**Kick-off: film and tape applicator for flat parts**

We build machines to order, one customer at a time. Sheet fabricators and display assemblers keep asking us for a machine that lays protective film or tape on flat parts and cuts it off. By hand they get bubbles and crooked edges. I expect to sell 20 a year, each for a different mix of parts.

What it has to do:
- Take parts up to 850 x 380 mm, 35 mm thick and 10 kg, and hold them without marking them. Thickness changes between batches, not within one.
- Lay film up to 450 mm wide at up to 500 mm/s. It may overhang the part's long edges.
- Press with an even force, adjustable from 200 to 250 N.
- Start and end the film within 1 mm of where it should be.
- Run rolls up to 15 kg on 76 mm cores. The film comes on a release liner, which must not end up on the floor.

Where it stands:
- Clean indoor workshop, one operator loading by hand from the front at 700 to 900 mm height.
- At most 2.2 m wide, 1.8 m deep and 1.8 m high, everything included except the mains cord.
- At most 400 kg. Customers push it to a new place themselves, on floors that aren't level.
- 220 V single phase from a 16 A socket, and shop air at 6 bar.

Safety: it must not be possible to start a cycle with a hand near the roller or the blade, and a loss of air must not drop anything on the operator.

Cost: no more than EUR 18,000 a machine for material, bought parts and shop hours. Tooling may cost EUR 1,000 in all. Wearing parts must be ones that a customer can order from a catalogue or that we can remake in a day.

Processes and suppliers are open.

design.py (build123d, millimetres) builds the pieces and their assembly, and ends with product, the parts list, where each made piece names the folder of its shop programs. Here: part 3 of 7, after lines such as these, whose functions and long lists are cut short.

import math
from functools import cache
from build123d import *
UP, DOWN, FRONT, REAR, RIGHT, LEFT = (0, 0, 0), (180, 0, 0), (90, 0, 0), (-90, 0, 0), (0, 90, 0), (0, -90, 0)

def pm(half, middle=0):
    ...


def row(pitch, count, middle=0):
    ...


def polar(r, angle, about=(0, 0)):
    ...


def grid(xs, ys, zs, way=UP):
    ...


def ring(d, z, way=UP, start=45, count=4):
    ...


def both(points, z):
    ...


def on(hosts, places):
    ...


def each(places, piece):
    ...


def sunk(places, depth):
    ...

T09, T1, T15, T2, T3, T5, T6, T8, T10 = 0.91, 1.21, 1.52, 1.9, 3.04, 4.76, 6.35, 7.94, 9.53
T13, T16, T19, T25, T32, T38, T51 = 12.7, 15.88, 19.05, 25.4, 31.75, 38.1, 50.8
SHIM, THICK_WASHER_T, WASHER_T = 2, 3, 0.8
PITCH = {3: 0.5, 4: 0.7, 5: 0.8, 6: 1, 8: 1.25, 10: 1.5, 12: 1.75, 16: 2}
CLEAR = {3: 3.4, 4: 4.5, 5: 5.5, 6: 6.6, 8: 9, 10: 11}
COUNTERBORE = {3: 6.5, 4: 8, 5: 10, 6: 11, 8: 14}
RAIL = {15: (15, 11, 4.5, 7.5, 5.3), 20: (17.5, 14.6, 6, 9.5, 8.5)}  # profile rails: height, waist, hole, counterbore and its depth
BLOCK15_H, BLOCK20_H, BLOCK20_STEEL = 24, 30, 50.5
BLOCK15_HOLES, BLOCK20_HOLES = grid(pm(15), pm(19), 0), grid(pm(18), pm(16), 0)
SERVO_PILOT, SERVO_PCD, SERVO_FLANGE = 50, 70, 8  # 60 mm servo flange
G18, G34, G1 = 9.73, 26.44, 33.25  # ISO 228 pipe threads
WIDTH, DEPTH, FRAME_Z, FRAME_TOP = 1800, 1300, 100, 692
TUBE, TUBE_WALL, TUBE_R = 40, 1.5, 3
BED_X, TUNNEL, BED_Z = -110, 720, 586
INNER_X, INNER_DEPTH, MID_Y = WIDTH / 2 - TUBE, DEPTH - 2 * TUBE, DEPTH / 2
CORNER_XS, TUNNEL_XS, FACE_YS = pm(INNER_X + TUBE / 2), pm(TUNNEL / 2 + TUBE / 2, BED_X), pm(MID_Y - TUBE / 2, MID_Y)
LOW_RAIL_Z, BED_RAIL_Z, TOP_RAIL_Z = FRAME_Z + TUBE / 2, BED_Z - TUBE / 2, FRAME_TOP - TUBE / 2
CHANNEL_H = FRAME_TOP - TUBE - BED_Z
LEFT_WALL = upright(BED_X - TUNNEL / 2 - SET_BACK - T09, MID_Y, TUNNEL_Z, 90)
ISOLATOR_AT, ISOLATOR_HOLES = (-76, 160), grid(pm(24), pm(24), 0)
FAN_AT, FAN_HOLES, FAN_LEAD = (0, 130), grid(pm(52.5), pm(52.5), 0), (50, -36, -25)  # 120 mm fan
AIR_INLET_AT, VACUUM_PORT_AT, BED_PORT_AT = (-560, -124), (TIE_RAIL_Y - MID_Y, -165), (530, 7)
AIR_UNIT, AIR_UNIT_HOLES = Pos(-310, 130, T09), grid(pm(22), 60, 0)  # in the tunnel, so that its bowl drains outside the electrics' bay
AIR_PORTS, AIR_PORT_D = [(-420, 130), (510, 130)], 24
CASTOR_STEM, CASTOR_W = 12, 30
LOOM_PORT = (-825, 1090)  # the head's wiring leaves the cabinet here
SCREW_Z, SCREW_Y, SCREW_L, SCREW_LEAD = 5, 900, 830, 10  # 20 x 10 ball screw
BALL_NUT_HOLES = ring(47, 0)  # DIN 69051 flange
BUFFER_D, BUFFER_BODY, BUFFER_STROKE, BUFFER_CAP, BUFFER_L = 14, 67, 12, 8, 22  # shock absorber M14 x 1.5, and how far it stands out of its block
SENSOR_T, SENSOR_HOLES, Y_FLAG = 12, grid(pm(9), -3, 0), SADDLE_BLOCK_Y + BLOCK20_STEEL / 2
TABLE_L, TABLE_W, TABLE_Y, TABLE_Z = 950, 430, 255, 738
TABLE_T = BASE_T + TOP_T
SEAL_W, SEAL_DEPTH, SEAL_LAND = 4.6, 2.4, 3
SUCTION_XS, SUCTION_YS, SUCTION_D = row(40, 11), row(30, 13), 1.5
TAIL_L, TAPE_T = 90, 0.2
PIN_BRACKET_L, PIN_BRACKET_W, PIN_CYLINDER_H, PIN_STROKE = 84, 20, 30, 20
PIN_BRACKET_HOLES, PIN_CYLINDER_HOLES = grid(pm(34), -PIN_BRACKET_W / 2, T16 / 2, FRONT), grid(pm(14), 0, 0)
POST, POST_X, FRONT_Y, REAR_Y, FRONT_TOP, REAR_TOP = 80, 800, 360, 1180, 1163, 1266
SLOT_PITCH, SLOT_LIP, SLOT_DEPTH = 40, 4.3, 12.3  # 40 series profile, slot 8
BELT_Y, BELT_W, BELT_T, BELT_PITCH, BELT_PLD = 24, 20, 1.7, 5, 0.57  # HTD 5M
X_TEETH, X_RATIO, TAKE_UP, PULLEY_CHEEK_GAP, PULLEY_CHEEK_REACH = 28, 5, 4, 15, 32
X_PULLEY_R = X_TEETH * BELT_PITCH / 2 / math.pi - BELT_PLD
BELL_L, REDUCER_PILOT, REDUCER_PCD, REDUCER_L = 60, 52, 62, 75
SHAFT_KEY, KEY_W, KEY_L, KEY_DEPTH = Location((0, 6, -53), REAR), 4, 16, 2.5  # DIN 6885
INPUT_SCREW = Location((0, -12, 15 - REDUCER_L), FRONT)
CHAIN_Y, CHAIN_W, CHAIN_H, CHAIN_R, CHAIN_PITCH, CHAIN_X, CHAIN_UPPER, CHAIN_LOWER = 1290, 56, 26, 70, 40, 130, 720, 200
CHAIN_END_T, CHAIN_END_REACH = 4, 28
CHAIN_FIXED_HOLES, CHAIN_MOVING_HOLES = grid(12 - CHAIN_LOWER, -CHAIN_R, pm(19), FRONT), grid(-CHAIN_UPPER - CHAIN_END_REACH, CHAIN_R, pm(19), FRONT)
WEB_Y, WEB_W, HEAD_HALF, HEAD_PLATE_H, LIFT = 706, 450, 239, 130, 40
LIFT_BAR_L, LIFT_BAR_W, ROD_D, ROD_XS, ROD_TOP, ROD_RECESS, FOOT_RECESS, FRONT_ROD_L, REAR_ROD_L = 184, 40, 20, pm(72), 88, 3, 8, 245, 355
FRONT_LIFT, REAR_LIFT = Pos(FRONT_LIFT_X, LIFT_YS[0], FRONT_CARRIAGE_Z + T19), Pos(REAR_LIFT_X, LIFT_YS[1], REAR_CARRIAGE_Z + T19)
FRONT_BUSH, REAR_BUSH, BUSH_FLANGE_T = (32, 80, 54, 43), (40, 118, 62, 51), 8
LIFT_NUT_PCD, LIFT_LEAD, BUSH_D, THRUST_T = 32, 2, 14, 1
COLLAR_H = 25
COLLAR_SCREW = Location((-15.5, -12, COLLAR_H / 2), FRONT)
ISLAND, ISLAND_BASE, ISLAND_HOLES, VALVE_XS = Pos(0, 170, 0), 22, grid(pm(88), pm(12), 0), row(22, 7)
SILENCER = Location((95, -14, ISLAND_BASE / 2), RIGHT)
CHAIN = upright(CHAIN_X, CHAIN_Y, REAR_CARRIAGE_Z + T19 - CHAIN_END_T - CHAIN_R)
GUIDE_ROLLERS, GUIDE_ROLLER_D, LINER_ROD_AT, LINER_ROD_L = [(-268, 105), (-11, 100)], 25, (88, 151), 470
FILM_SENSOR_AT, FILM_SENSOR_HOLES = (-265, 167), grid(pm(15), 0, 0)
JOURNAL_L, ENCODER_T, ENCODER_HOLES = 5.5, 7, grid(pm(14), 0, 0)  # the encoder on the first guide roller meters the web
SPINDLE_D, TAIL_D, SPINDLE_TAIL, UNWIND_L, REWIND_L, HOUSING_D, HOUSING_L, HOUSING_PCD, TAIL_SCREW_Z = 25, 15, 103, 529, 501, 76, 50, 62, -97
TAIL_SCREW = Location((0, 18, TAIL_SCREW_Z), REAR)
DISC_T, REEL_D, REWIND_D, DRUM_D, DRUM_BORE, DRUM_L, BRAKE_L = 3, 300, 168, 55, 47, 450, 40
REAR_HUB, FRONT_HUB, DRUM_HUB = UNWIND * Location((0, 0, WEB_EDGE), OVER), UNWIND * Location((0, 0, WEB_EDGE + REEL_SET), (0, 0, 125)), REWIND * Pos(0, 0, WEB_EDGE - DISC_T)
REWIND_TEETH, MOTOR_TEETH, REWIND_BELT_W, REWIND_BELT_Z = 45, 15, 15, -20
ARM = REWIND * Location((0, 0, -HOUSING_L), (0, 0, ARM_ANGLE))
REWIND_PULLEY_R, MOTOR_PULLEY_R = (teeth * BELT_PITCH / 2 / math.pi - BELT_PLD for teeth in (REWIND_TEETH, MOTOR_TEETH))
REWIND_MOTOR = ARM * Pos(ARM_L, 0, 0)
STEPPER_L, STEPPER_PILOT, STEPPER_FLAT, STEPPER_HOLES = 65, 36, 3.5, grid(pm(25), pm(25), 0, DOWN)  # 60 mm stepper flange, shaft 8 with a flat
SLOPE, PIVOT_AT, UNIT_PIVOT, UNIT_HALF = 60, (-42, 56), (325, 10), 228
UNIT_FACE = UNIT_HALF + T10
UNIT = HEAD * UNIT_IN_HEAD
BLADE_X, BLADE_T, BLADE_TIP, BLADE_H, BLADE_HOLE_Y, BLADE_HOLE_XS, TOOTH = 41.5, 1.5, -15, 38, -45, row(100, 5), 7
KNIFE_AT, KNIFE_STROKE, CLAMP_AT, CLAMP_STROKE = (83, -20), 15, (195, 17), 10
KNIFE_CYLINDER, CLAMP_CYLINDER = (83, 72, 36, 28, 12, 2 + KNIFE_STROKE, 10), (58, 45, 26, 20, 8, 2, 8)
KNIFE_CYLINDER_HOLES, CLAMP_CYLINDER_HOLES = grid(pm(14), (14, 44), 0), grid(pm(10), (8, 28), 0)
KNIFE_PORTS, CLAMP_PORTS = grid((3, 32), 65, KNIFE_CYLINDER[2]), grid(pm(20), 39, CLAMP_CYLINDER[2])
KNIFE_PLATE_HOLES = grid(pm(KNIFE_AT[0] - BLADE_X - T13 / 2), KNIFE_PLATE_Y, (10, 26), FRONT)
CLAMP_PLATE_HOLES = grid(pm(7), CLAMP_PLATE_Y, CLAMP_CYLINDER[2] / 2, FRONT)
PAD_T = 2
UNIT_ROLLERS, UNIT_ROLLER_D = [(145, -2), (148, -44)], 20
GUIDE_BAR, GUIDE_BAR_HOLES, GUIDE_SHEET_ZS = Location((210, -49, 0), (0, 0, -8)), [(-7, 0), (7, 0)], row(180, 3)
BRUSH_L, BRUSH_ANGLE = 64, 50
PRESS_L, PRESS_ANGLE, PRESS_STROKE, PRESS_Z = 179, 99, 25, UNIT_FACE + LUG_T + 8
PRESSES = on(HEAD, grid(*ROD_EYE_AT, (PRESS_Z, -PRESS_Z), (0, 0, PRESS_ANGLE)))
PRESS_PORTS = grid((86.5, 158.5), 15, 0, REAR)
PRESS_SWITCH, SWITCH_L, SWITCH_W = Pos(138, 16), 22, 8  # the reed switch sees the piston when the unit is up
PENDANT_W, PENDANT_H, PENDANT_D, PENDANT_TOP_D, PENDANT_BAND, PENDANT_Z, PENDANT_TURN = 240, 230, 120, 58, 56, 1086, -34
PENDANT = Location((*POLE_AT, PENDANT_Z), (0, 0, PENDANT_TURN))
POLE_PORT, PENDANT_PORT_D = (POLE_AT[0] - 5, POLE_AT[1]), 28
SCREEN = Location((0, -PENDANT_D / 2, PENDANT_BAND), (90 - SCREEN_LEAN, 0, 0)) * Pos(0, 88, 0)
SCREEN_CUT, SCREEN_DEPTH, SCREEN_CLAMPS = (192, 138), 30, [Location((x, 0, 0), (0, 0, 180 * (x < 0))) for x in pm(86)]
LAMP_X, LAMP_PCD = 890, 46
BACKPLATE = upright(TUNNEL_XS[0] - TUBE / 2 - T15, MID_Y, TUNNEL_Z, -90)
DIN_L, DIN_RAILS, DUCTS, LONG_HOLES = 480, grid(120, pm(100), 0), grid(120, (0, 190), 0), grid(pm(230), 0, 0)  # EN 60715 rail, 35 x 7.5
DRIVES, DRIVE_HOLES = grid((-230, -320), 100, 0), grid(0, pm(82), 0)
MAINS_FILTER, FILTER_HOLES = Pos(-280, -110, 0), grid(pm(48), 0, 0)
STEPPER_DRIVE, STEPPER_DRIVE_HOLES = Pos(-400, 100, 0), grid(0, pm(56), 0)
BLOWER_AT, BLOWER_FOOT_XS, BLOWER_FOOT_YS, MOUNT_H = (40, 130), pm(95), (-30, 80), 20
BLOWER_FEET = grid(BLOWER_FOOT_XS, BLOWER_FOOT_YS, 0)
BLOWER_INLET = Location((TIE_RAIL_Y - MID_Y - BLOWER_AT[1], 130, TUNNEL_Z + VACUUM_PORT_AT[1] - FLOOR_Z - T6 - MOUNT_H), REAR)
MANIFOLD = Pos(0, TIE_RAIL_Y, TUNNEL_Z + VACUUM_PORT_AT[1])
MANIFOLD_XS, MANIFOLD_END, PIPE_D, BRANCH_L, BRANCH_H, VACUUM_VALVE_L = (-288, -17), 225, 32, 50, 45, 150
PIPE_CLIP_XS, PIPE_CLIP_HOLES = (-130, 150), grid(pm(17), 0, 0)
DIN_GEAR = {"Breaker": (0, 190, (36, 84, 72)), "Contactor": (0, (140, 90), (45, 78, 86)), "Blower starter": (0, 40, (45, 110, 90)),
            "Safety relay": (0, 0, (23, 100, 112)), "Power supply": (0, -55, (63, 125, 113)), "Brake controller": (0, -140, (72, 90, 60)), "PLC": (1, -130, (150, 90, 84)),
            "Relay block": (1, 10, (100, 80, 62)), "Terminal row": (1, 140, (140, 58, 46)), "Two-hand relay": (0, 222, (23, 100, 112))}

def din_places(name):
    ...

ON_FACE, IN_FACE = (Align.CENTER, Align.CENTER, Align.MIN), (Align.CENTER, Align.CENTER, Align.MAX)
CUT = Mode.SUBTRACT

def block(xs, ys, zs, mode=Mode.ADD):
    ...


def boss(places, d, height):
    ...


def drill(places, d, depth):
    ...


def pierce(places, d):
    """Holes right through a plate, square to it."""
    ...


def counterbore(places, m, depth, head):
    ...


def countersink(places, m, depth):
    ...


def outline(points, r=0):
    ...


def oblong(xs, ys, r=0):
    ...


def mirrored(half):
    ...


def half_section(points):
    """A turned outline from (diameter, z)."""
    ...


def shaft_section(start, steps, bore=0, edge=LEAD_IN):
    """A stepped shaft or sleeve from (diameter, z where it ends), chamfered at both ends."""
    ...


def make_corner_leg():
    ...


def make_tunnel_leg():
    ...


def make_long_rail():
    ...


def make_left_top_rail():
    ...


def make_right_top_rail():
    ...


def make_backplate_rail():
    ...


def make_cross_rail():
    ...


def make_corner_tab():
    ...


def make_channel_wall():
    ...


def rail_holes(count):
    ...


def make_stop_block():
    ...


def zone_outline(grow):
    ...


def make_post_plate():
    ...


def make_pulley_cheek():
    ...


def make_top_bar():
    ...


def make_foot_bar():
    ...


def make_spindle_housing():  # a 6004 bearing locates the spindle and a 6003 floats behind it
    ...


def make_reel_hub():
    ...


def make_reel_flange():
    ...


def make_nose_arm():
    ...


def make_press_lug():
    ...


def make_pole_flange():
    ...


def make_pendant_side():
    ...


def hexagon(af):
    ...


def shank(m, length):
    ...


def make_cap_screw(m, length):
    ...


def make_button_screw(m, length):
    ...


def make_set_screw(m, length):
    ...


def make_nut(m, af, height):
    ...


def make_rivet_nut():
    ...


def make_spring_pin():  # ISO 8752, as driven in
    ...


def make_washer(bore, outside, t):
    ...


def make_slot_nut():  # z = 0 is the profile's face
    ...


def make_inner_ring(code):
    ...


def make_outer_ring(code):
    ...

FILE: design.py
def make_flanged_bush():
    with BuildPart() as bush:
        revolve(shaft_section(-9, [(BUSH_D + 0.02, 0), (18, THRUST_T)], 10.03, 0.2), Axis.Z)
    return bush.part


def make_buffer():
    nose = BUFFER_L - BUFFER_CAP - BUFFER_STROKE
    with BuildPart() as buffer:
        revolve(shaft_section(nose - BUFFER_BODY, [(BUFFER_D, nose), (4, nose + BUFFER_STROKE), (12, BUFFER_L)]), Axis.Z)
    return buffer.part


# ---- Bought: guides and drives
def rail_section(size, play=0):
    h, w, waist = RAIL[size][0], size / 2 + play, RAIL[size][1] / 2 + play
    return Plane.YZ * outline(mirrored([(w, 0), (w, 0.45 * h), (waist, 0.58 * h), (waist, 0.68 * h), (w, 0.8 * h), (w, 0.95 * h + play), (w - 0.05 * h, h + play)]))


def make_rail(size, length, holes):
    height, _, hole, head, sink = RAIL[size]
    with BuildPart() as rail:
        extrude(rail_section(size), length / 2, both=True)
        drill(sunk(rail_holes(holes), -height), hole, height)
        drill(sunk(rail_holes(holes), -height), head, sink)
    return rail.part


def make_block20():
    with BuildPart() as carriage:
        block(pm(BLOCK20_STEEL / 2), pm(22), (4.6, BLOCK20_H))
        block(pm(38.75), pm(21.3), (4.6, 28.7))
        extrude(rail_section(20, 0.15), 40, both=True, mode=CUT)
        drill(sunk(BLOCK20_HOLES, -BLOCK20_H), 5, 6)
    return carriage.part


def make_block15():
    with BuildPart() as carriage:
        block(pm(19.7), pm(16), (4.3, BLOCK15_H))
        block(pm(19.7), pm(23.5), (BLOCK15_H - 8.9, BLOCK15_H))
        extrude(rail_section(15, 0.15), 20, both=True, mode=CUT)
        drill(sunk(BLOCK15_HOLES, -BLOCK15_H), 5, 8.9)
    return carriage.part


def make_block15_caps():  # ball returns with wipers, and the bottom seals between them
    with BuildPart() as cap:
        block(pm(30.7), pm(16), (3.3, 23))
        block(pm(19.7), pm(16), (4.3, 23), CUT)
        extrude(rail_section(15, 0.15), 40, both=True, mode=CUT)
    return cap.part


def make_ball_screw():
    with BuildPart() as screw:
        revolve(shaft_section(-52, [(12, -32), (15, 0), (20, SCREW_L), (15, SCREW_L + 13)]), Axis.Z)
    return screw.part


def make_ball_nut():
    with BuildPart() as nut:
        revolve(shaft_section(-37, [(36, 0), (58, 10)], 20.4), Axis.Z)
        block(pm(30), pm(22), pm(40), Mode.INTERSECT)
        pierce(BALL_NUT_HOLES + ring(47, 0, start=0, count=2), CLEAR[6])
    return nut.part


def make_lock_nut():
    with BuildPart() as nut:
        extrude(Pos(0, 0, 6) * oblong(pm(11), pm(11), 3), 7)
        boss([Pos()], 20, 6)
        pierce([Pos()], 15)
    return nut.part


def make_coupling():  # clamp hubs, bores 12 and 14
    with BuildPart() as coupling:
        revolve(shaft_section(-17, [(30, -5), (28, 5), (30, 17)], 12), Axis.Z)
        drill(grid(0, 0, -17, DOWN), 14, 17)
    return coupling.part


def make_keyed_coupling():  # clamp hubs with keyways to DIN 6885, bores 12 and 14
    with BuildPart() as coupling:
        revolve(shaft_section(-25, [(40, -7), (38, 7), (40, 25)], 12), Axis.Z)
        drill(grid(0, 0, -25, DOWN), 14, 25)
        block(pm(KEY_W / 2), (-7.8, 0), (0, 25), CUT)
        block(pm(2.5), (-9.3, 0), (-25, 0), CUT)
    return coupling.part


def make_servo():  # the flange face is z = 0
    with BuildPart() as case:
        extrude(oblong(pm(30), pm(30), 4), -100)
        drill(ring(SERVO_PCD + 8, -100, DOWN), 19, 100 - SERVO_FLANGE)
        pierce(ring(SERVO_PCD, 0), CLEAR[5])
        boss([Pos()], SERVO_PILOT - 0.04, 3)
        boss(grid(0, 0, -100, DOWN), 56, 25)  # encoder
        block(pm(9), (25, 42), (-92, -72))  # power plug
        block(pm(9), (20, 42), (-122, -106))  # encoder plug
        drill(grid(0, 0, 3), 14.2, 95)
    return case.part


def make_servo_shaft():
    with BuildPart() as shaft:
        revolve(shaft_section(-91.8, [(14, 30)]), Axis.Z)
    return shaft.part


def make_reducer():
    with BuildPart() as case:
        extrude(oblong(pm(30), pm(30), 8), -12)
        boss([Rot(*DOWN)], 58, REDUCER_L)
        extrude(Pos(0, 0, -REDUCER_L) * oblong(pm(30), pm(30), 4), 25)
        boss([Pos()], REDUCER_PILOT - 0.04, 3)
        pierce([Pos()], 24.2)
        drill(grid(0, 0, -REDUCER_L, DOWN), 26, 22)
        drill(sunk([INPUT_SCREW], -18), 8, 20)
        drill(grid(0, 0, -REDUCER_L, DOWN), SERVO_PILOT, 4)
        drill(ring(REDUCER_PCD, 0) + ring(SERVO_PCD, -REDUCER_L, DOWN), 5, 10)
    return case.part


def make_reducer_output():
    with BuildPart() as shaft:
        revolve(shaft_section(-35, [(24, 2), (14, 26)]), Axis.Z)
        block(pm(2.5), (-9, 0), (7, 23))  # key
    return shaft.part


def make_reducer_input():
    with BuildPart() as hub:
        revolve(shaft_section(5 - REDUCER_L, [(24, -35.5)]), Axis.Z)
        drill(grid(0, 0, 5 - REDUCER_L, DOWN), 14, 27)
        drill([INPUT_SCREW], 5, 12)
    return hub.part


def toothed_wheel(teeth, r, width, flanged=True):
    """An HTD 5M pulley."""
    with BuildPart() as wheel:
        with BuildSketch():
            Circle(r)
            with PolarLocations(r - 0.6, teeth):
                Circle(1.55, mode=CUT)
        extrude(amount=width / 2, both=True)
        if flanged:
            boss(both([(0, 0)], width / 2), 2 * r + 3, 1.5)
    return wheel.part


def make_x_pulley():
    with BuildPart() as pulley:
        add(toothed_wheel(X_TEETH, X_PULLEY_R, BELT_W + 2))
        pierce([Pos()], 14)
        drill(grid(0, X_PULLEY_R, 0, REAR), 5, 2 * X_PULLEY_R)
    return pulley.part


def belt_outline(centres, near, far):
    leave = 90 - math.degrees(math.asin((near - far) / centres))
    with BuildSketch(mode=Mode.PRIVATE) as shape:
        with BuildLine():
            ThreePointArc(polar(near, leave), (-near, 0), polar(near, -leave))
            Line(polar(near, -leave), polar(far, -leave, (centres, 0)))
            ThreePointArc(polar(far, -leave, (centres, 0)), (centres + far, 0), polar(far, leave, (centres, 0)))
            Line(polar(far, leave, (centres, 0)), polar(near, leave))
        make_face()
    return shape.sketch


def make_belt(centres, near, far, width):
    with BuildPart() as belt:
        extrude(belt_outline(centres, near + BELT_T, far + BELT_T), width / 2, both=True)
        extrude(belt_outline(centres, near, far), width / 2, both=True, mode=CUT)
    return belt.part

def make_sensor():
    with BuildPart() as sensor:
        extrude(oblong(pm(15), pm(9), 2), SENSOR_T)
        pierce(SENSOR_HOLES, CLEAR[3])
    return sensor.part


def chain_band(inner, outer):
    with BuildSketch(mode=Mode.PRIVATE) as band:
        Circle(outer)
        Circle(inner, mode=CUT)
        split(bisect_by=Plane.YZ)
        add([oblong((-CHAIN_UPPER, 0), (inner, outer)), oblong((-CHAIN_LOWER, 0), (-outer, -inner))])
    return band.sketch


def make_cable_chain():
    inner = CHAIN_R - CHAIN_H
    joints = [Pos(-x, 0) for x in range(CHAIN_PITCH, CHAIN_UPPER, CHAIN_PITCH)] + [Rot(0, 0, -a) for a in range(0, 181, 45)]
    joints += [Location((-x, 0), 180) for x in range(CHAIN_PITCH, CHAIN_LOWER, CHAIN_PITCH)]
    with BuildPart() as chain:
        extrude(chain_band(inner, CHAIN_R), CHAIN_W / 2, both=True)
        extrude(chain_band(inner + 3, CHAIN_R - 3), CHAIN_W / 2 - 5, both=True, mode=CUT)
        extrude(Sketch() + [j * oblong(pm(10), (inner - 3, CHAIN_R + 1)) for j in joints], CHAIN_W / 2 - 5, both=True, mode=CUT)
        extrude(Sketch() + [j * outline([(-4, inner - 1), (4, inner - 1), (0, inner + 9)]) for j in joints], CHAIN_W / 2, both=True, mode=CUT)
        drill(on(joints, both([(0, CHAIN_R - CHAIN_H / 2 + 1)], CHAIN_W / 2)), 7, 1.5)  # pivots
        boss(sunk(CHAIN_FIXED_HOLES, 11), 10, 11)
        drill(CHAIN_FIXED_HOLES, 4, 11)
    return chain.part


def make_chain_end():  # the moving end bracket, whose cheeks take the last link
    with BuildPart() as bracket:
        block((-CHAIN_UPPER - CHAIN_END_REACH - 12, 16 - CHAIN_UPPER), (CHAIN_R - CHAIN_H, CHAIN_R + CHAIN_END_T), pm(CHAIN_W / 2 + 3))
        block((-2 * CHAIN_UPPER, 0), (0, CHAIN_R), pm(CHAIN_W / 2 + 0.1), CUT)
        countersink(CHAIN_MOVING_HOLES, 4, CHAIN_END_T)
    return bracket.part


def make_ball_bush(outside, length, flange, bolt_circle):
    with BuildPart() as bush:
        revolve(shaft_section(BUSH_FLANGE_T - length, [(outside - 0.02, 0), (flange, BUSH_FLANGE_T)], ROD_D), Axis.Z)
        drill(ring(bolt_circle, BUSH_FLANGE_T), CLEAR[5], BUSH_FLANGE_T)
        drill(ring(bolt_circle, BUSH_FLANGE_T), 9, 5.1)
    return bush.part


def make_rod_collar():
    with BuildPart() as collar:
        revolve(shaft_section(0, [(45, COLLAR_H)], ROD_D, 1), Axis.Z)
        block((-25, 0), pm(0.75), (0, COLLAR_H), CUT)
        drill([COLLAR_SCREW], 6, 26)
        drill([COLLAR_SCREW], CLEAR[6], 12)
        drill(sunk([COLLAR_SCREW], -15), COUNTERBORE[6], 15)
    return collar.part


def make_lift_screw():
    collar = ROD_TOP - THRUST_T
    with BuildPart() as screw:
        revolve(shaft_section(-62, [(12, collar - 6), (18, collar), (10, ROD_TOP + T19 + 20)]), Axis.Z)
    return screw.part


def make_lift_nut():
    with BuildPart() as nut:
        revolve(shaft_section(-19, [(21.96, 0), (42, 5)], 12.2), Axis.Z)
        pierce(ring(LIFT_NUT_PCD, 0, start=0, count=2), CLEAR[4])
    return nut.part


def make_handwheel():
    with BuildPart() as wheel:
        revolve(half_section([(10, 0), (24, 0), (26, 12), (68, 13), (72, 15), (72, 22), (68, 24), (56, 24), (52, 20), (10, 20)]), Axis.Z)
        with Locations((*polar(29, 235), 23)):
            Cone(5.5, 7, 35, align=ON_FACE)
        drill(grid(0, -14, 6, FRONT), 5, 14)
    return wheel.part


def make_clamp_lever():  # the origin is the stud's tip
    with BuildPart() as lever:
        revolve(shaft_section(0, [(6, 16), (10, 20), (13, 36)]), Axis.Z)
        extrude(Plane.YZ * outline([(0, 27), (20, 33), (44, 37), (44, 43), (18, 41), (0, 36)], 2), 4, both=True)
    return lever.part


def make_powder_brake():
    with BuildPart() as stator:
        revolve(shaft_section(-HOUSING_L - BRAKE_L, [(84, -HOUSING_L - 32), (104, -HOUSING_L - 8), (84, -HOUSING_L)], 36.4), Axis.Z)
        pierce(ring(HOUSING_PCD, 0), CLEAR[5])
    return stator.part


def make_brake_rotor():
    with BuildPart() as rotor:
        revolve(shaft_section(-SPINDLE_TAIL, [(36, -HOUSING_L - 2), (22, -HOUSING_L)], TAIL_D), Axis.Z)
        drill([TAIL_SCREW], 5, 18)
    return rotor.part


def make_slip_clutch():  # its wheel has no flanges, so that the belt slides on
    with BuildPart() as clutch:
        revolve(shaft_section(-SPINDLE_TAIL, [(36, -91), (46, -78), (22, -HOUSING_L)]), Axis.Z)
        add(Pos(0, 0, REWIND_BELT_Z - HOUSING_L) * toothed_wheel(REWIND_TEETH, REWIND_PULLEY_R, REWIND_BELT_W + 2, flanged=False))
        drill([Pos()], TAIL_D, SPINDLE_TAIL)
        drill([TAIL_SCREW], 5, 18)
    return clutch.part


def make_motor_pulley():
    with BuildPart() as pulley:
        add(toothed_wheel(MOTOR_TEETH, MOTOR_PULLEY_R, REWIND_BELT_W + 2))
        pierce([Pos()], 8)
        drill(grid(12, 0, 0, RIGHT), 4, 12)
    return pulley.part


def make_stepper():  # the flange face is z = 0
    with BuildPart() as case:
        extrude(oblong(pm(30), pm(30), 4), STEPPER_L)
        boss([Rot(*DOWN)], STEPPER_PILOT, 1.6)
        drill(grid(0, 0, -1.6, DOWN), 8.1, STEPPER_L - 3)
        drill(STEPPER_HOLES, 4, 9)
    return case.part


def make_stepper_shaft():
    with BuildPart() as shaft:
        revolve(shaft_section(-24, [(8, STEPPER_L - 4.7)]), Axis.Z)
        block((STEPPER_FLAT, 4), pm(4), (-24, -4), CUT)
    return shaft.part


# ---- Bought: air
def guided_body(sizes, holes, m, head, ports):
    w, length, t, rod_x, rod_d, _, _ = sizes
    with BuildPart() as body:
        block(pm(w / 2), (0, length), (0, t))
        chamfer(body.edges().filter_by(Axis.Y), 1.5)
        for x in pm(3):  # sensor grooves
            block(pm(1.2, x), (0, length - 13), (t - 3, t), CUT)
        drill(grid(pm(rod_x), 0, t / 2, FRONT), rod_d + 0.1, length - 4)
        drill(grid(0, 0, t / 2, FRONT), rod_d - 1.9, length - 4)
        counterbore(sunk(holes, -t), m, t, head)
        drill(ports, 5, 5)
    return body.part


def guided_rod(sizes, holes, stroke_in):
    w, length, t, rod_x, rod_d, gap, plate = sizes
    with BuildPart() as rod:
        block(pm(w / 2 - 1), (-gap - plate, -gap), (2, t - 2))
        boss(grid(pm(rod_x), -gap, t / 2, REAR), rod_d, gap + length - 4 - stroke_in)
        boss(grid(0, -gap, t / 2, REAR), rod_d - 2, gap + length - 4 - stroke_in)
        drill(holes, 4, plate)
    return rod.part


def make_knife_cylinder():
    return guided_body(KNIFE_CYLINDER, KNIFE_CYLINDER_HOLES, 5, 5, KNIFE_PORTS)


def make_knife_rod():
    return guided_rod(KNIFE_CYLINDER, KNIFE_PLATE_HOLES, KNIFE_STROKE)


def make_clamp_cylinder():
    return guided_body(CLAMP_CYLINDER, CLAMP_CYLINDER_HOLES, 4, 4.5, CLAMP_PORTS)


def make_clamp_rod():
    return guided_rod(CLAMP_CYLINDER, CLAMP_PLATE_HOLES, 0)


def make_press_cylinder():  # ISO 6432, 25 x 25; x runs from the rod's eye to the rear pivot
    with BuildPart() as body:
        revolve(Rot(*RIGHT) * shaft_section(56, [(22, 78), (30, 95), (26.5, 150), (30, 167)]), Axis.X)
        extrude(oblong((160, PRESS_L + 12), pm(11), 8), 8, both=True)
        with Locations(PRESS_SWITCH):
            Box(SWITCH_L, SWITCH_W, SWITCH_W)
        pierce(grid(PRESS_L, 0, 0), 8.03)
        drill(grid(56, 0, 0, LEFT), 10.1, 90)
        drill(PRESS_PORTS, G18, 6)
    return body.part


def make_press_rod():
    with BuildPart() as rod:
        revolve(Rot(*RIGHT) * shaft_section(28, [(10, 146)]), Axis.X)
    return rod.part


def make_rod_end():  # ISO 12240-4, M10 x 1.25
    with BuildPart() as eye:
        Cylinder(14, 10.5)
        Cylinder(7.5, 14)
        boss(grid(10, 0, 0, RIGHT), 10, 8)
        boss(grid(17, 0, 0, RIGHT), 15, 26)
        pierce([Pos()], 10.03)
        drill(grid(43, 0, 0, RIGHT), 10, 20)
    return eye.part


def make_air_elbow(thread):
    with BuildPart() as elbow:
        boss([Rot(*DOWN)], thread, 4)
        extrude(hexagon(thread + 3), 4)
        boss([Pos()], 7.5, 6)
        boss(grid(0, 0, 5), 11, 11)
        boss(grid(0, 0, 11, REAR), 9, 16)
    return elbow.part


def make_pin_cylinder():
    with BuildPart() as body:
        extrude(oblong(pm(24), pm(9.5), 2), -PIN_CYLINDER_H)
        block(pm(24), (-9.5, -8), (-19, -16), CUT)  # sensor groove
        drill([Pos()], 6.1, PIN_CYLINDER_H - 2)
        drill(PIN_CYLINDER_HOLES, 4, 11)
    return body.part


def make_locating_pin():
    with BuildPart() as pin:
        revolve(shaft_section(2 - PIN_CYLINDER_H, [(6, 22)]), Axis.Z)
    return pin.part


def make_valve_island():
    with BuildPart() as island:
        block(pm(95), pm(22), (0, ISLAND_BASE))
        for x in VALVE_XS:
            block(pm(9, x), (-35, 30), (ISLAND_BASE, 52))
            block(pm(8, x), (-62, -35), (ISLAND_BASE + 2, 58))  # coil
        boss(grid(VALVE_XS, pm(10), 52), 12, 18)
        boss(grid(VALVE_XS[:2], 30, 38, REAR), 17, 32)  # regulators of the two press valves, in the lines to the cap ends
        boss(grid(VALVE_XS[:2], 10, 52), 17, 12)  # pilot checks, in the lines to the rod ends
        pierce(ISLAND_HOLES, CLEAR[4])
        drill([SILENCER], G18, 4.5)
    return island.part


def make_silencer():
    with BuildPart() as silencer:
        revolve(half_section([(0, -4), (G18, -4), (G18, 0), (11, 0), (11, 4), (8, 22), (0, 22)]), Axis.Z)
        extrude(hexagon(12), 4)
    return silencer.part


def make_air_unit():
    with BuildPart() as unit:
        block(pm(32), (10, 70), (0, 3))
        block(pm(45), (-20, 20), (0, 55))
        boss(grid(20, 20, 30, REAR), 34, 30)  # regulator knob
        boss(grid(20, -20, 30, FRONT), 38, 75)  # filter bowl
        boss(grid(20, 0, 55), 38, 18)  # gauge
        block((-40, -12), (20, 48), (14, 44))  # dump valve's coil
        pierce(AIR_UNIT_HOLES, CLEAR[4])
    return unit.part


def make_air_inlet():
    with BuildPart() as inlet:
        boss([Rot(*DOWN)], 16, 16)
        extrude(hexagon(21), 6)
        boss([Pos()], 15, 22)
        boss(grid(0, 0, 14, FRONT), 11, 32)
    return inlet.part


def make_blade():
    teeth = [(x + dx, dy) for x in row(TOOTH, WEB_W // TOOTH + 1) for dx, dy in ((-TOOTH / 2, -5), (0, 0))]
    half = -teeth[0][0]
    with BuildPart() as blade:
        extrude(outline([(half, -5), (half, -BLADE_H), (-half, -BLADE_H), *teeth]), BLADE_T)
        extrude(Plane.YZ * outline([(-7, 0), (0.7, 0), (0.7, BLADE_T)]), half, both=True, mode=CUT)  # bevel
        pierce(grid(BLADE_HOLE_XS, BLADE_HOLE_Y - BLADE_TIP, 0), CLEAR[4])
    return blade.part


def make_brush():
    with BuildPart() as brush:
        Box(12, 12, 2 * UNIT_HALF)
        extrude(Rot(0, 0, BRUSH_ANGLE) * oblong((-BRUSH_L, 0), pm(1)), WEB_W / 2, both=True)
        drill(both([(0, 0)], UNIT_HALF), 4, 10)
    return brush.part


def make_wing_screw():
    with BuildPart() as screw:
        revolve(half_section([*shank(4, 16), (4, 0), (9, 0), (7, 6), (0, 6)]), Axis.Z)
        extrude(Plane.XZ * outline(mirrored([(3, 1), (11, 6), (10, 12), (5, 11), (2, 5)])), 1, both=True)
    return screw.part


def make_probe():
    with BuildPart() as probe:
        revolve(shaft_section(-10, [(6, 0), (9, 3), (6, 44)]), Axis.Z)
    return probe.part


def make_edge_sensor():
    with BuildPart() as sensor:
        revolve(shaft_section(-23, [(6, 20)]), Axis.Z)
    return sensor.part


def make_web_encoder():
    with BuildPart() as encoder:
        extrude(oblong(pm(19), pm(10), 4), ENCODER_T)
        pierce(ENCODER_HOLES, CLEAR[3])
    return encoder.part


def make_encoder_magnet():
    with BuildPart() as magnet:
        boss([Pos()], 6, 6)
    return magnet.part


def make_clamp_pad():
    with BuildPart() as pad:
        block(pm(10), (-T10 / 2 - PAD_T, -T10 / 2), pm(WEB_W / 2))
    return pad.part


def make_film_sensor():
    with BuildPart() as sensor:
        extrude(oblong(pm(31), pm(9), 3), 12)
        boss(grid(45, 4, -14), 22, 22)
        block((28, 40), (-3, 9), (1, 8))
        boss([Location((45, 4, -10), (162, 0, 0))], 12, 16)  # lens, aimed at the web between the guide rollers
        pierce(FILM_SENSOR_HOLES, CLEAR[5])
    return sensor.part


# ---- Bought: vacuum
def make_cord_seal():  # a 3 mm cord at its free height; the top squeezes it by a fifth
    with BuildPart() as seal:
        extrude(zone_outline(SEAL_LAND + 3.5) - zone_outline(SEAL_LAND + 0.5), 3)
    return seal.part


def make_hose_tail():
    with BuildPart() as tail:
        revolve(shaft_section(-8, [(G34, 0), (40, 50), (PIPE_D, TAIL_L)], 20), Axis.Z)
    return tail.part


def make_hose_clamp():  # with the hose's cuff under its band
    with BuildPart() as clamp:
        revolve(shaft_section(-20, [(PIPE_D + 4, -15), (PIPE_D + 6, -5), (PIPE_D + 4, 0)], PIPE_D), Axis.Z)
        boss([Location((PIPE_D / 2 + 5, -9, -10), REAR)], 8, 18)
    return clamp.part


def make_masking_tape():  # closes the rows of holes that the part doesn't cover
    long_rows = [oblong((-440 if abs(y - 20) > 105 else -212, 300), pm(9.5, y)) for y in SUCTION_YS]
    cross_rows = [oblong(pm(w / 2, x), pm(TABLE_W / 2 - 14)) for x, w in ((-445, 30), (298, 16), (320, 16), (342, 16), (364, 16), (386, 16))]
    with BuildPart() as tape:
        with BuildSketch():
            add(long_rows + cross_rows + [oblong(pm(11, x), (-90, 150)) for x in (-205, 35, 262)] + [oblong((290, 390), pm(9.5, SUCTION_YS[-1]))])
        extrude(amount=TAPE_T)
    return tape.part


def make_polyimide_tape():
    with BuildPart() as tape:
        block((402, TABLE_L / 2 - 2), (-TABLE_W / 2 - TAPE_T, TABLE_W / 2), (-TABLE_T, TAPE_T))
        block((400, TABLE_L / 2), pm(TABLE_W / 2), (-TABLE_T, 0), CUT)
    return tape.part


def make_manifold():
    left = MANIFOLD_XS[0]
    with BuildPart() as pipe:
        boss(grid(MANIFOLD_XS, -BRANCH_L, -40), PIPE_D + 6, 62)
        for d, mode, past in ((PIPE_D, Mode.ADD, 20), (PIPE_D - 5, CUT, 17)):
            with Locations(Location((left - past, 0, 0), RIGHT)):
                Cylinder(d / 2, MANIFOLD_END - left + past, align=ON_FACE, mode=mode)
            with Locations(*grid(MANIFOLD_XS, 0, 0, FRONT)):
                Cylinder(d / 2 - 1, BRANCH_L, align=ON_FACE, mode=mode)
            with Locations(*grid(MANIFOLD_XS, -BRANCH_L, -past - 20)):
                Cylinder(d / 2, BRANCH_H + past + 20, align=ON_FACE, mode=mode)
    return pipe.part


def make_pipe_clip():
    rise = MANIFOLD.position.Z - FRAME_Z - TUBE
    with BuildPart() as clip:
        block(pm(24), pm(10), (0, 4))
        block(pm(7), pm(10), (0, rise))
        boss(grid(-7, 0, rise, RIGHT), PIPE_D + 5, 14)
        drill(grid(7, 0, rise, RIGHT), PIPE_D, 14)
        block(pm(7), pm(PIPE_D / 2 - 0.7), (rise, rise + PIPE_D), CUT)
        pierce(PIPE_CLIP_HOLES, CLEAR[4])
    return clip.part


def make_blower():
    inlet = BLOWER_INLET.position
    with BuildPart() as blower:
        block(pm(110), (-45, 95), (0, 3))
        boss(grid(0, -125, 135, REAR), 245, 75)  # side channel
        fillet(blower.edges().filter_by(GeomType.CIRCLE), 22)
        boss(grid(0, -55, 150, REAR), 125, 175)  # motor
        block(pm(40), (-10, 70), (205, 245))  # terminal box
        block(pm(70), (-45, 95), (3, inlet.Z))
        boss(grid(pm(inlet.X), -60, inlet.Z, REAR), 66, 60 + inlet.Y)  # silencers
        drill(grid(pm(inlet.X), inlet.Y, inlet.Z, REAR), G1, 20)
        drill(sunk(BLOWER_FEET, -3), CLEAR[6], 3)
    return blower.part


def make_vacuum_valve():
    with BuildPart() as valve:
        revolve(shaft_section(-15, [(G1, 0), (44, 15), (70, 85), (46, 125), (PIPE_D, VACUUM_VALVE_L)], 26), Axis.Z)
        boss(grid(0, -18, 105, FRONT), 32, 45)  # coil
    return valve.part


def make_rubber_mount():
    with BuildPart() as mount:
        revolve(shaft_section(-10, [(6, 0), (25, MOUNT_H), (6, MOUNT_H + 12)]), Axis.Z)
    return mount.part


# ---- Bought: feet and electrics
def make_foot():
    with BuildPart() as foot:
        revolve(half_section([(0, 10), (76, 10), (76, 14), (60, 23), (30, 31), (16, 31), (16, 125), (0, 125)]), Axis.Z)
        extrude(Pos(0, 0, 31) * hexagon(22), 11)
    return foot.part


def make_foot_pad():
    with BuildPart() as pad:
        revolve(shaft_section(0, [(80, 10)], edge=1.5), Axis.Z)
    return pad.part


def make_castor():  # lifted off the floor by the feet
    with BuildPart() as castor:
        revolve(shaft_section(-14, [(52, -4), (30, 0), (CASTOR_STEM, 15)]), Axis.Z)
        extrude(Plane.XZ * outline([(-16, -12), (16, -12), (28, -52), (12, -56)], 3), CASTOR_W / 2 + 5, both=True)
        block(pm(40), pm(CASTOR_W / 2 + 2), (-60, -17), CUT)
        boss(grid(19, -CASTOR_W / 2, -47, REAR), 50, CASTOR_W)
        boss(grid(19, -CASTOR_W / 2 - 7, -47, REAR), 8, CASTOR_W + 14)
    return castor.part


def make_isolator_plate():
    with BuildPart() as plate:
        extrude(oblong(pm(32), pm(32), 6), 8)
        boss([Pos()], 58, 16)
        pierce([Pos()], 8.2)
        counterbore(sunk(ISOLATOR_HOLES, -8), 4, 8, 4)
    return plate.part


def make_isolator_knob():
    with BuildPart() as knob:
        revolve(shaft_section(-12, [(8, 16), (54, 24)], edge=1.5), Axis.Z)
        extrude(Pos(0, 0, 24) * oblong(pm(6), pm(26), 4), 16)
    return knob.part


def make_isolator_switch():
    with BuildPart() as switch:
        block(pm(30), pm(30), (-12, 0))
        block(pm(24), pm(27), (-62, 0))
        drill([Pos()], 8.2, 14)
        drill(ISOLATOR_HOLES, 4, 12)
    return switch.part


def make_button_bezel():
    with BuildPart() as bezel:
        revolve(shaft_section(-16, [(22, 0), (29, 10)], edge=1), Axis.Z)
        drill(grid(0, 0, 10), 23, 6)
    return bezel.part


def make_button_cap():
    with BuildPart() as cap:
        revolve(shaft_section(4, [(23, 13)], edge=1), Axis.Z)
    return cap.part


def make_stop_mushroom():
    with BuildPart() as cap:
        revolve(half_section([(0, 4), (23, 4), (23, 18), (40, 20), (40, 28), (34, 32), (18, 34), (0, 34)]), Axis.Z)
    return cap.part


def make_contact_block():
    with BuildPart() as contacts:
        boss([Rot(*DOWN)], 30, 17)
        block(pm(14), pm(10), (-44, -17))
        drill([Pos()], 22, 16)
    return contacts.part


def make_screen():
    with BuildPart() as case:
        extrude(oblong(pm(102), pm(75), 4), 6)
        chamfer(case.edges().group_by(Axis.Z)[-1], 2)
        extrude(oblong(pm(SCREEN_CUT[0] / 2 - 0.5), pm(SCREEN_CUT[1] / 2 - 0.5), 2), -SCREEN_DEPTH)
        block(pm(87), (-56, 62), (5, 6), CUT)
        drill(on(SCREEN_CLAMPS, grid(0, 0, -SCREEN_DEPTH, DOWN)), 4, 11)
    return case.part


def make_screen_glass():
    with BuildPart() as glass:
        block(pm(87), (-56, 62), (5, 6))
    return glass.part


def make_screen_clamp():
    with BuildPart() as clamp:
        block((-7, 16), pm(20), (-SCREEN_DEPTH - 3, -T1))
        block((-7, 12), pm(20), (-SCREEN_DEPTH, 0), CUT)
        pierce([Pos()], CLEAR[4])
    return clamp.part


def make_lamp_base():
    with BuildPart() as base:
        revolve(half_section([(0, 0), (60, 0), (60, 5), (32, 8), (26, 34), (34, 38), (34, 66), (24, 70), (24, 92), (16, 92), (16, 120), (36, 120), (45, 160), (45, 176), (0, 176)]), Axis.Z)
        boss(grid(0, -19, 52, REAR), 26, 38)  # folding joint
        boss(ring(LAMP_PCD, 0), 9, 12)
        drill(ring(LAMP_PCD, 0, DOWN), 4, 12)
    return base.part


def make_lamp_lens():
    with BuildPart() as lens:
        revolve(shaft_section(176, [(44, 252)], edge=1.5), Axis.Z)
    return lens.part


def make_mains_plug():
    with BuildPart() as plug:
        extrude(outline(mirrored([(7, 0), (9, 14), (18, 28), (18, 46)]), 2), 24)
        boss(grid(pm(9.5), 46, 8, REAR) + grid(0, 46, 18, REAR), 4.8, 19)
    return plug.part


def make_weld_stud():
    with BuildPart() as stud:
        revolve(shaft_section(0, [(6, 1), (4, 10)], edge=0.3), Axis.Z)
    return stud.part


def make_earth_lug():
    with BuildPart() as lug:
        extrude(oblong(pm(4.5), (-4.5, 16), 4), 1)
        pierce([Pos()], CLEAR[4])
    return lug.part


def make_gland():
    with BuildPart() as gland:
        revolve(shaft_section(-10, [(20, 0), (23, 26)], edge=1), Axis.Z)
        extrude(hexagon(24), 5)
        pierce([Pos()], 10)
    return gland.part


def make_tie_block():  # its foot clips behind the lips of a slot
    with BuildPart() as base:
        extrude(Plane.YZ * outline(mirrored([(15, 6), (15, 0), (4, 0), (4, -SLOT_LIP), (4.5, -SLOT_LIP), (3.3, -8), (2.6, -8), (2.6, 2)])), 10, both=True)
        block(pm(3), pm(15), (3, 4.8), CUT)
    return base.part


def make_snap_bush():  # four barbed fingers catch behind the sheet
    d = AIR_PORT_D
    with BuildPart() as bush:
        revolve(half_section([(d - 2.4, -5), (d - 1, -5), (d + 0.8, 0), (d - 0.2, 0), (d - 0.2, T09), (d + 4, T09), (d + 4, T09 + 2), (d - 2.4, T09 + 2)]), Axis.Z)
        block(pm(d), pm(1), (-5, T09), CUT)
        block(pm(1), pm(d), (-5, T09), CUT)
    return bush.part


def make_grommet(t, hole=44, lip=6):
    with BuildPart() as grommet:
        revolve(shaft_section(-2, [(hole + lip, 0), (hole, t), (hole + lip, t + 2)], hole - lip), Axis.Z)
    return grommet.part


def make_fan():
    with BuildPart() as fan:
        extrude(oblong(pm(60), pm(60), 6), -25)
        pierce([Pos()], 114)
        boss([Rot(*DOWN)], 44, 25)
        for k in range(7):
            extrude(Rot(0, 0, 360 * k / 7) * Location((20, 0, -12.5), (40, 90, 0)) * oblong(pm(1), pm(12)), 38)
        drill(FAN_HOLES, 4, 25)
    return fan.part


def make_din_rail():
    with BuildPart() as rail:
        extrude(Plane.YZ * outline(mirrored([(13.5, 0), (13.5, 6.5), (17.5, 6.5), (17.5, 7.5), (12.5, 7.5), (12.5, 1)])), DIN_L / 2, both=True)
        pierce(LONG_HOLES, CLEAR[4])
    return rail.part


def make_duct():
    with BuildPart() as duct:
        block(pm(DIN_L / 2), pm(20), (0, 45))
        block(pm(DIN_L / 2), pm(18), (2, 45), CUT)
        with Locations(*grid(row(40, 11), 0, 30)):
            Box(12, 40, 30, mode=CUT)
        pierce(LONG_HOLES, CLEAR[4])
    return duct.part


def make_din_module(w, h, depth):
    with BuildPart() as module:
        block(pm(w / 2), pm(h / 2), (2, depth - 18))  # terminal shoulders
        block(pm(w / 2), pm(h / 2 - 18), (2, depth))
        block(pm(w / 2), pm(17.55), (6.45, 7.5), CUT)
        block(pm(w / 2), pm(16.9), (2, 7), CUT)
    return module.part


def make_servo_drive():
    with BuildPart() as drive:
        block(pm(24), pm(90), (0, 3))
        block(pm(24), pm(75), (0, 140))
        with Locations(*grid(20, 0, row(12, 9, 70))):  # heat sink
            Box(8, 150, 7, mode=CUT)
        with Locations(*grid(-8, (-45, 0, 45), 145)):  # plugs
            Box(14, 34, 10)
        pierce(DRIVE_HOLES, CLEAR[4])
    return drive.part


def make_stepper_drive():
    with BuildPart() as drive:
        block(pm(17), pm(62), (0, 3))
        block(pm(17), pm(50), (0, 76))
        pierce(STEPPER_DRIVE_HOLES, CLEAR[4])
    return drive.part


def make_mains_filter():
    with BuildPart() as can:
        block(pm(55), pm(15), (0, 3))
        extrude(oblong(pm(40), pm(26), 3), 40)
        pierce(FILTER_HOLES, CLEAR[4])
    return can.part


# ---- Words for the product
STEEL, SHEET = ("mild steel S235", "#e6eaf2 paint"), ("steel DC01", "#e6eaf2 paint")
ALLOY, PROFILE = ("aluminium 6061-T6", "anodised aluminium"), ("aluminium 6063-T6", "anodised aluminium")
GREY_ALLOY, HARD_ALLOY, WHITE_ALLOY = ("aluminium 6061-T6", "#8c8c90 paint"), ("aluminium 6061-T6", "grey anodised aluminium"), ("aluminium 5052-H32", "white paint")
SHAFT, GUIDE_ROD = ("steel C45", "chrome"), ("steel C45", "hard chrome")
SPRING_WIRE, POLISHED = ("stainless spring steel 301", "stainless steel"), ("stainless steel 304", "polished stainless steel")
ACRYLIC = ("acrylic", "#0068c8 acrylic glass")
EARTH_SET = ("Weld stud", "Earth lug", "Earth nut")
ABOVE, BELOW, AHEAD, BEHIND, RIGHTWARD, LEFTWARD = (0, 0, 1), (0, 0, -1), (0, -1, 0), (0, 1, 0), (1, 0, 0), (-1, 0, 0)


def at(place, x=0, y=0, z=0):
    return tuple((place * Pos(x, y, z)).position)


def way(place, x=0, y=0, z=1):
    return tuple((place * Pos(x, y, z)).position - place.position)


DOWN_WEB, OVER_WEB, UNDER_WEB, UNDER_GUIDE = way(UNIT, -1, 0, 0), way(UNIT, 0, 1, 0), way(UNIT, 0, -1, 0), way(UNIT * GUIDE_BAR, 0, -1, 0)
DOWN_ROD, BESIDE_ROD = way(PRESSES[0], -1, 0, 0), way(PRESSES[0], 0, 1, 0)
PENDANT_AHEAD, PENDANT_BEHIND, PENDANT_LEFT, PENDANT_RIGHT = way(PENDANT, *AHEAD), way(PENDANT, *BEHIND), way(PENDANT, *LEFTWARD), way(PENDANT, *RIGHTWARD)
BESIDE_HUB, DOWN_ARM = way(FRONT_HUB, 1, 0, 0), way(ARM, 1, 0, 0)
SCREEN_AHEAD, SCREEN_BEHIND = way(PENDANT * SCREEN), way(PENDANT * SCREEN, *BELOW)


def made(folder, stock):
    return {"folder": folder, "material": stock[0], "finish": stock[1]}


def bought(name, finish, grams, material, threads=(), **more):
    return {"bought": name, "finish": finish, "grams": grams, "material": material, **({"threads": threads} if threads else {}), **more}


def male(d, start, end, pitch=None):
    return {"male": True, "d": d, "pitch": pitch or PITCH[d], "from": [0, 0, start], "to": [0, 0, end]}


def female(places, d, depth, pitch=None):
    return [{"male": False, "d": d, "pitch": pitch or PITCH[d], "from": at(p), "to": at(p, z=-depth)} for p in places]


def copies(name, first, last, every=1):
    return [f"{name}-{k}" for k in range(first, last + 1, every)]


def joined(a, b, how, *pairs):
    return [[f"{a}-{i}", f"{b}-{k}", how] for i, k in pairs]


def put(names, side, travel):
    return {"put": names, "from": side, "travel": travel}


def buffer_steps(k, face, back):
    return [{"group": f"buffer {k}", "steps": [{"put": [f"Stop block-{k}"]}, put([f"Buffer-{k}"], face, 70), put([f"Buffer nut-{k}"], back, 50)]}, put([f"@buffer {k}"], ABOVE, 100)]


def roller_steps(name, core, rear, front, *cover):
    """A roller with a bearing pressed on each end by its inner ring."""
    bearings = [put([f"Roller bearing-{k}", f"Roller bearing race-{k}"], side, 20) for k, side in ((rear, BEHIND), (front, AHEAD))]
    return {"group": name, "steps": [{"put": [core]}, *cover, *bearings]}


def joint(name, kind, host, moves, point, axis, span=None, **more):
    return {"name": name, "type": kind, "on": host, "moves": moves, "at": point, "axis": axis, **({"range": span} if span else {}), **more}


def web_feed(length):
    """Degrees that reel, drum and rollers turn while so much web passes; a diameter is negative where it turns clockwise."""
    wheels = {"unwind": 240, "first guide roller": GUIDE_ROLLER_D, "second guide roller": -GUIDE_ROLLER_D, "hold-down roller": -UNIT_ROLLER_D, "liner roller": UNIT_ROLLER_D, "rewind": DRUM_D}
    return {name: round(360 * length / (math.pi * d)) for name, d in wheels.items()}


# ---- Wiring and hoses
BLACK, GREY, ORANGE, EARTH, AIR, CLEAR_AIR, HOSE = "black rubber", "grey plastic", "orange plastic", "green plastic", "blue plastic", "#dfe3e0 plastic", "white plastic"
WALL_PORT_Y, WALL_PORT_Z = MID_Y + BED_PORT_AT[0], BED_Z + CHANNEL_H / 2 + BED_PORT_AT[1]
VALVES, AIR_SET, REAR_AIR_PORT = REAR_LIFT * ISLAND, LEFT_WALL * AIR_UNIT, LEFT_WALL * Pos(*AIR_PORTS[1])
CONDUIT = [(-490, 1128, 1450), (-390, 1110, 1440), (-278, 1075, 1375), "head", (-243, 1040, 1260), (-315, 1000, 1110), at(REWIND_MOTOR, 0, 85, 45)]


def cable(d, finish, *route, bend=0):
    """Straight runs with rounded corners. A body's name holds for the points after it; the first is the frame."""
    body, stations = "frame", []
    for item in route:
        if isinstance(item, str):
            body = item
        else:
            stations.append((body, Vector(item)))
    runs = [b[1] - a[1] for a, b in zip(stations, stations[1:])]
    room = [run.length * (0.95 if k in (0, len(runs) - 1) else 0.49) for k, run in enumerate(runs)]
    ways = [run.normalized() for run in runs]
    through = [(*stations[0], ways[0])]
    for k, (body, corner) in enumerate(stations[1:-1]):
        cut = min(bend or 5 * d, room[k], room[k + 1])
        through += [(body, corner - ways[k] * cut, ways[k]), (body, corner + ways[k + 1] * cut, ways[k + 1])]
    return {"d": d, "finish": finish, "through": [[b, tuple(p), tuple(w)] for b, p, w in through + [(*stations[-1], ways[-1])]]}


def terminal(name, side, along=0, copy=0):
    """A terminal on the upper (1) or lower (-1) shoulder of a unit on the DIN rails."""
    _, h, depth = DIN_GEAR[name][2]
    return at(din_places(name)[copy], along, side * (h / 2 - 9), depth - 18)


def drive_plug(axis, y):
    return at(BACKPLATE * DRIVES["XY".index(axis)], -8, y, 150)


def stepper_plug(y):
    return at(BACKPLATE * STEPPER_DRIVE, 0, y, 76)


def sensor_input(axis, k):
    """Limit, home, limit."""
    return terminal("PLC", 1, {"X": 5, "Y": -65}[axis]) if k == 1 else drive_plug(axis, -7 - 3 * k)


def lead(start, x, y, z):
    """From a terminal out to a layer in front of the backplate, and along that layer."""
    return [start, (x, *start[1:]), (x, y, z)]


def link(d, finish, a, b, x):
    return cable(d, finish, *lead(a, x, *b[1:]), b)


def to_bed(start, x, dy, dz, end_x):
    """Through the grommets of the channel walls, at a place of its own in the bundle."""
    return lead(start, x, WALL_PORT_Y + dy, WALL_PORT_Z + dz) + [(end_x, WALL_PORT_Y + dy, WALL_PORT_Z + dz)]


def to_air_unit(start, x, dy, end):
    """Through the rear grommet of the left wall and along the tunnel."""
    port = at(REAR_AIR_PORT, 4, dy, 85)
    return lead(start, x, *port[1:]) + [port, (port[0], *end[1:]), end]


def to_pendant(start, x, dy, dz, end_x, dx):
    pole = (POLE_PORT[0] + dx, POLE_PORT[1])
    return to_bed(start, x, dy, dz, end_x) + [(*pole, WALL_PORT_Z + dz), (*pole, PENDANT_Z + 40)]


def to_beam(start, x, dx, dy, up, y, z):
    """Through the deck, up the tie blocks of the left rear post and round to the back of the beam."""
    px, py, side = LOOM_PORT[0] + dx, LOOM_PORT[1] + dy, -POST_X - POST / 2 - 12
    return lead(start, x, py - 40, 500) + [(px, py, 580), (px, py, 740), (side - 6, py + 20, 810), (side, up, 900), (side, up, z), (side, y, z)]


def to_carriage(start, x, dx, dy, up, y, z, lane):
    r = CHAIN_R - CHAIN_H / 2
    bow = [at(CHAIN, *polar(r / math.cos(math.pi / 8), a), lane) for a in row(45, 4)]
    return [*to_beam(start, x, dx, dy, up, y, z), (-300, y, z), at(CHAIN, -CHAIN_LOWER - 100, -r, lane), *bow, "carriage", at(CHAIN, -CHAIN_UPPER - 70, r, lane)]


def head_tube(k, elbow, front, body, d=4):
    """From a fitting of the valve island over the carriage's left edge to an elbow; those for the front cross under the head."""
    x, y, z = at(VALVES, VALVE_XS[k // 2], pm(10)[k % 2], 70)
    lane, top, low = (-748 + 7 * (k % 3), 1085 + 7 * (k // 3)), 1590 - 7 * k, 1040 - 7 * (k % 6)
    side = WEB_Y + (-298 if front else 298)
    near = at(elbow, 0, 36, 11)
    across = [(-850, 1010, low), (-850, side, low), (-800, side, low + 60)] if front else []
    return cable(d, CLEAR_AIR, "carriage", (x, y, z), (x, y, top), (*lane, top - 20), "head", (*lane, low), *across, body,
                 (near[0] - 6, side, near[2] + 6), near, at(elbow, 0, 16, 11), bend=45)


def head_tubes():
    for front, press, knife, clamp in zip((True, False), PRESSES, *(on(UNIT, both([p], UNIT_FACE)) for p in (KNIFE_AT, CLAMP_AT))):
        elbows = on(on(press, PRESS_PORTS), [Rot(0, 0, -90)])[::-1] + on(clamp, CLAMP_PORTS) + on(knife, KNIFE_PORTS)
        for k, elbow in enumerate(elbows):
            yield head_tube(4 * (k // 2) + k % 2 + 2 * (not front), elbow, front, "unit" if k > 1 else "front barrel" if front else "rear barrel")


if __name__ == "__main__":
    corner_tab = make_corner_tab()
    channel_wall = make_channel_wall()
    weld_stud = make_weld_stud()

    rivet_nut = make_rivet_nut()
    servo = make_servo()
    servo_shaft = make_servo_shaft()
    servo_screw = make_cap_screw(5, 16)
    stop_block = make_stop_block()
    stop_block_screw = make_cap_screw(5, 55)
    buffer = make_buffer()
    buffer_nut = make_nut(BUFFER_D, 19, 6)
    shim = make_washer(8.4, 22, SHIM)
    sensor = make_sensor()
    sensor_screw = make_cap_screw(3, 20)
    end_plate_screw = make_button_screw(5, 20)
    hose_clamp = make_hose_clamp()
    slot_nut = make_slot_nut()
    beam_screw = make_cap_screw(8, 80)
    post_plate = make_post_plate()
    post_screw = make_cap_screw(8, 25)
    deck_washer = make_washer(6.4, 17, THICK_WASHER_T)
    deck_screw = make_cap_screw(6, 30)
    x_pulley = make_x_pulley()
    spring_pin = make_spring_pin()
    pulley_cheek = make_pulley_cheek()
    pulley_bearing = make_outer_ring(6001)
    pulley_bearing_race = make_inner_ring(6001)
    x_block = make_block20()
    roller_bearing = make_outer_ring(688)
    roller_bearing_race = make_inner_ring(688)
    tie_screw = make_cap_screw(6, 20)
    nose_arm = make_nose_arm()
    flanged_bush = make_flanged_bush()
    press_lug = make_press_lug()
    press_cylinder = make_press_cylinder()
    press_rod = make_press_rod()
    rod_nut = make_nut(10, 16, 5)
    rod_end = make_rod_end()
    large_elbow = make_air_elbow(G18)
    spindle_housing = make_spindle_housing()
    housing_screw = make_button_screw(5, 30)
    tail_set_screw = make_set_screw(5, 8)
    reel_hub = make_reel_hub()
    reel_flange = make_reel_flange()
    flange_screw = make_button_screw(4, 12)
    foot_bar = make_foot_bar()
    bush_screw = make_cap_screw(5, 14)
    lift_nut = make_lift_nut()
    lift_screw = make_lift_screw()
    lift_nut_screw = make_cap_screw(4, 12)
    top_bar = make_top_bar()
    pole_flange = make_pole_flange()
    pendant_side = make_pendant_side()
    button_bezel = make_button_bezel()
    button_cap = make_button_cap()
    button_contacts = make_contact_block()
    panel_screw = make_button_screw(5, 8)
    earth_lug = make_earth_lug()
    earth_nut = make_nut(4, 7, 3.2)
    fan = make_fan()
    fan_screw = make_button_screw(4, 12)

    assembly = Compound(children=[
        # Cabinet
        *each(grid(-INNER_X, FACE_YS, LOW_RAIL_Z, RIGHT), make_long_rail()),  # Long rail
        *each(grid(CORNER_XS, FACE_YS, FRAME_Z), make_corner_leg()),  # Corner leg
        *each(grid(TUNNEL_XS[0], FACE_YS, FRAME_Z + TUBE) + grid(TUNNEL_XS[1], FACE_YS, FRAME_Z + TUBE, (0, 0, 180)), make_tunnel_leg()),  # Tunnel leg
        *each(on(grid(-INNER_X, FACE_YS, TOP_RAIL_Z, RIGHT), [Rot(0, 0, 180)]), make_left_top_rail()),  # Left top rail
        *each(grid(INNER_X, FACE_YS, TOP_RAIL_Z, LEFT), make_right_top_rail()),  # Right top rail
        *each(grid(BED_X - TUNNEL / 2, FACE_YS, BED_RAIL_Z, RIGHT), make_cross_rail()),  # Cross rail
        *each(grid(TUNNEL_XS[0], TUBE, (LOW_RAIL_Z, BED_RAIL_Z), REAR), make_backplate_rail()),  # Backplate rail
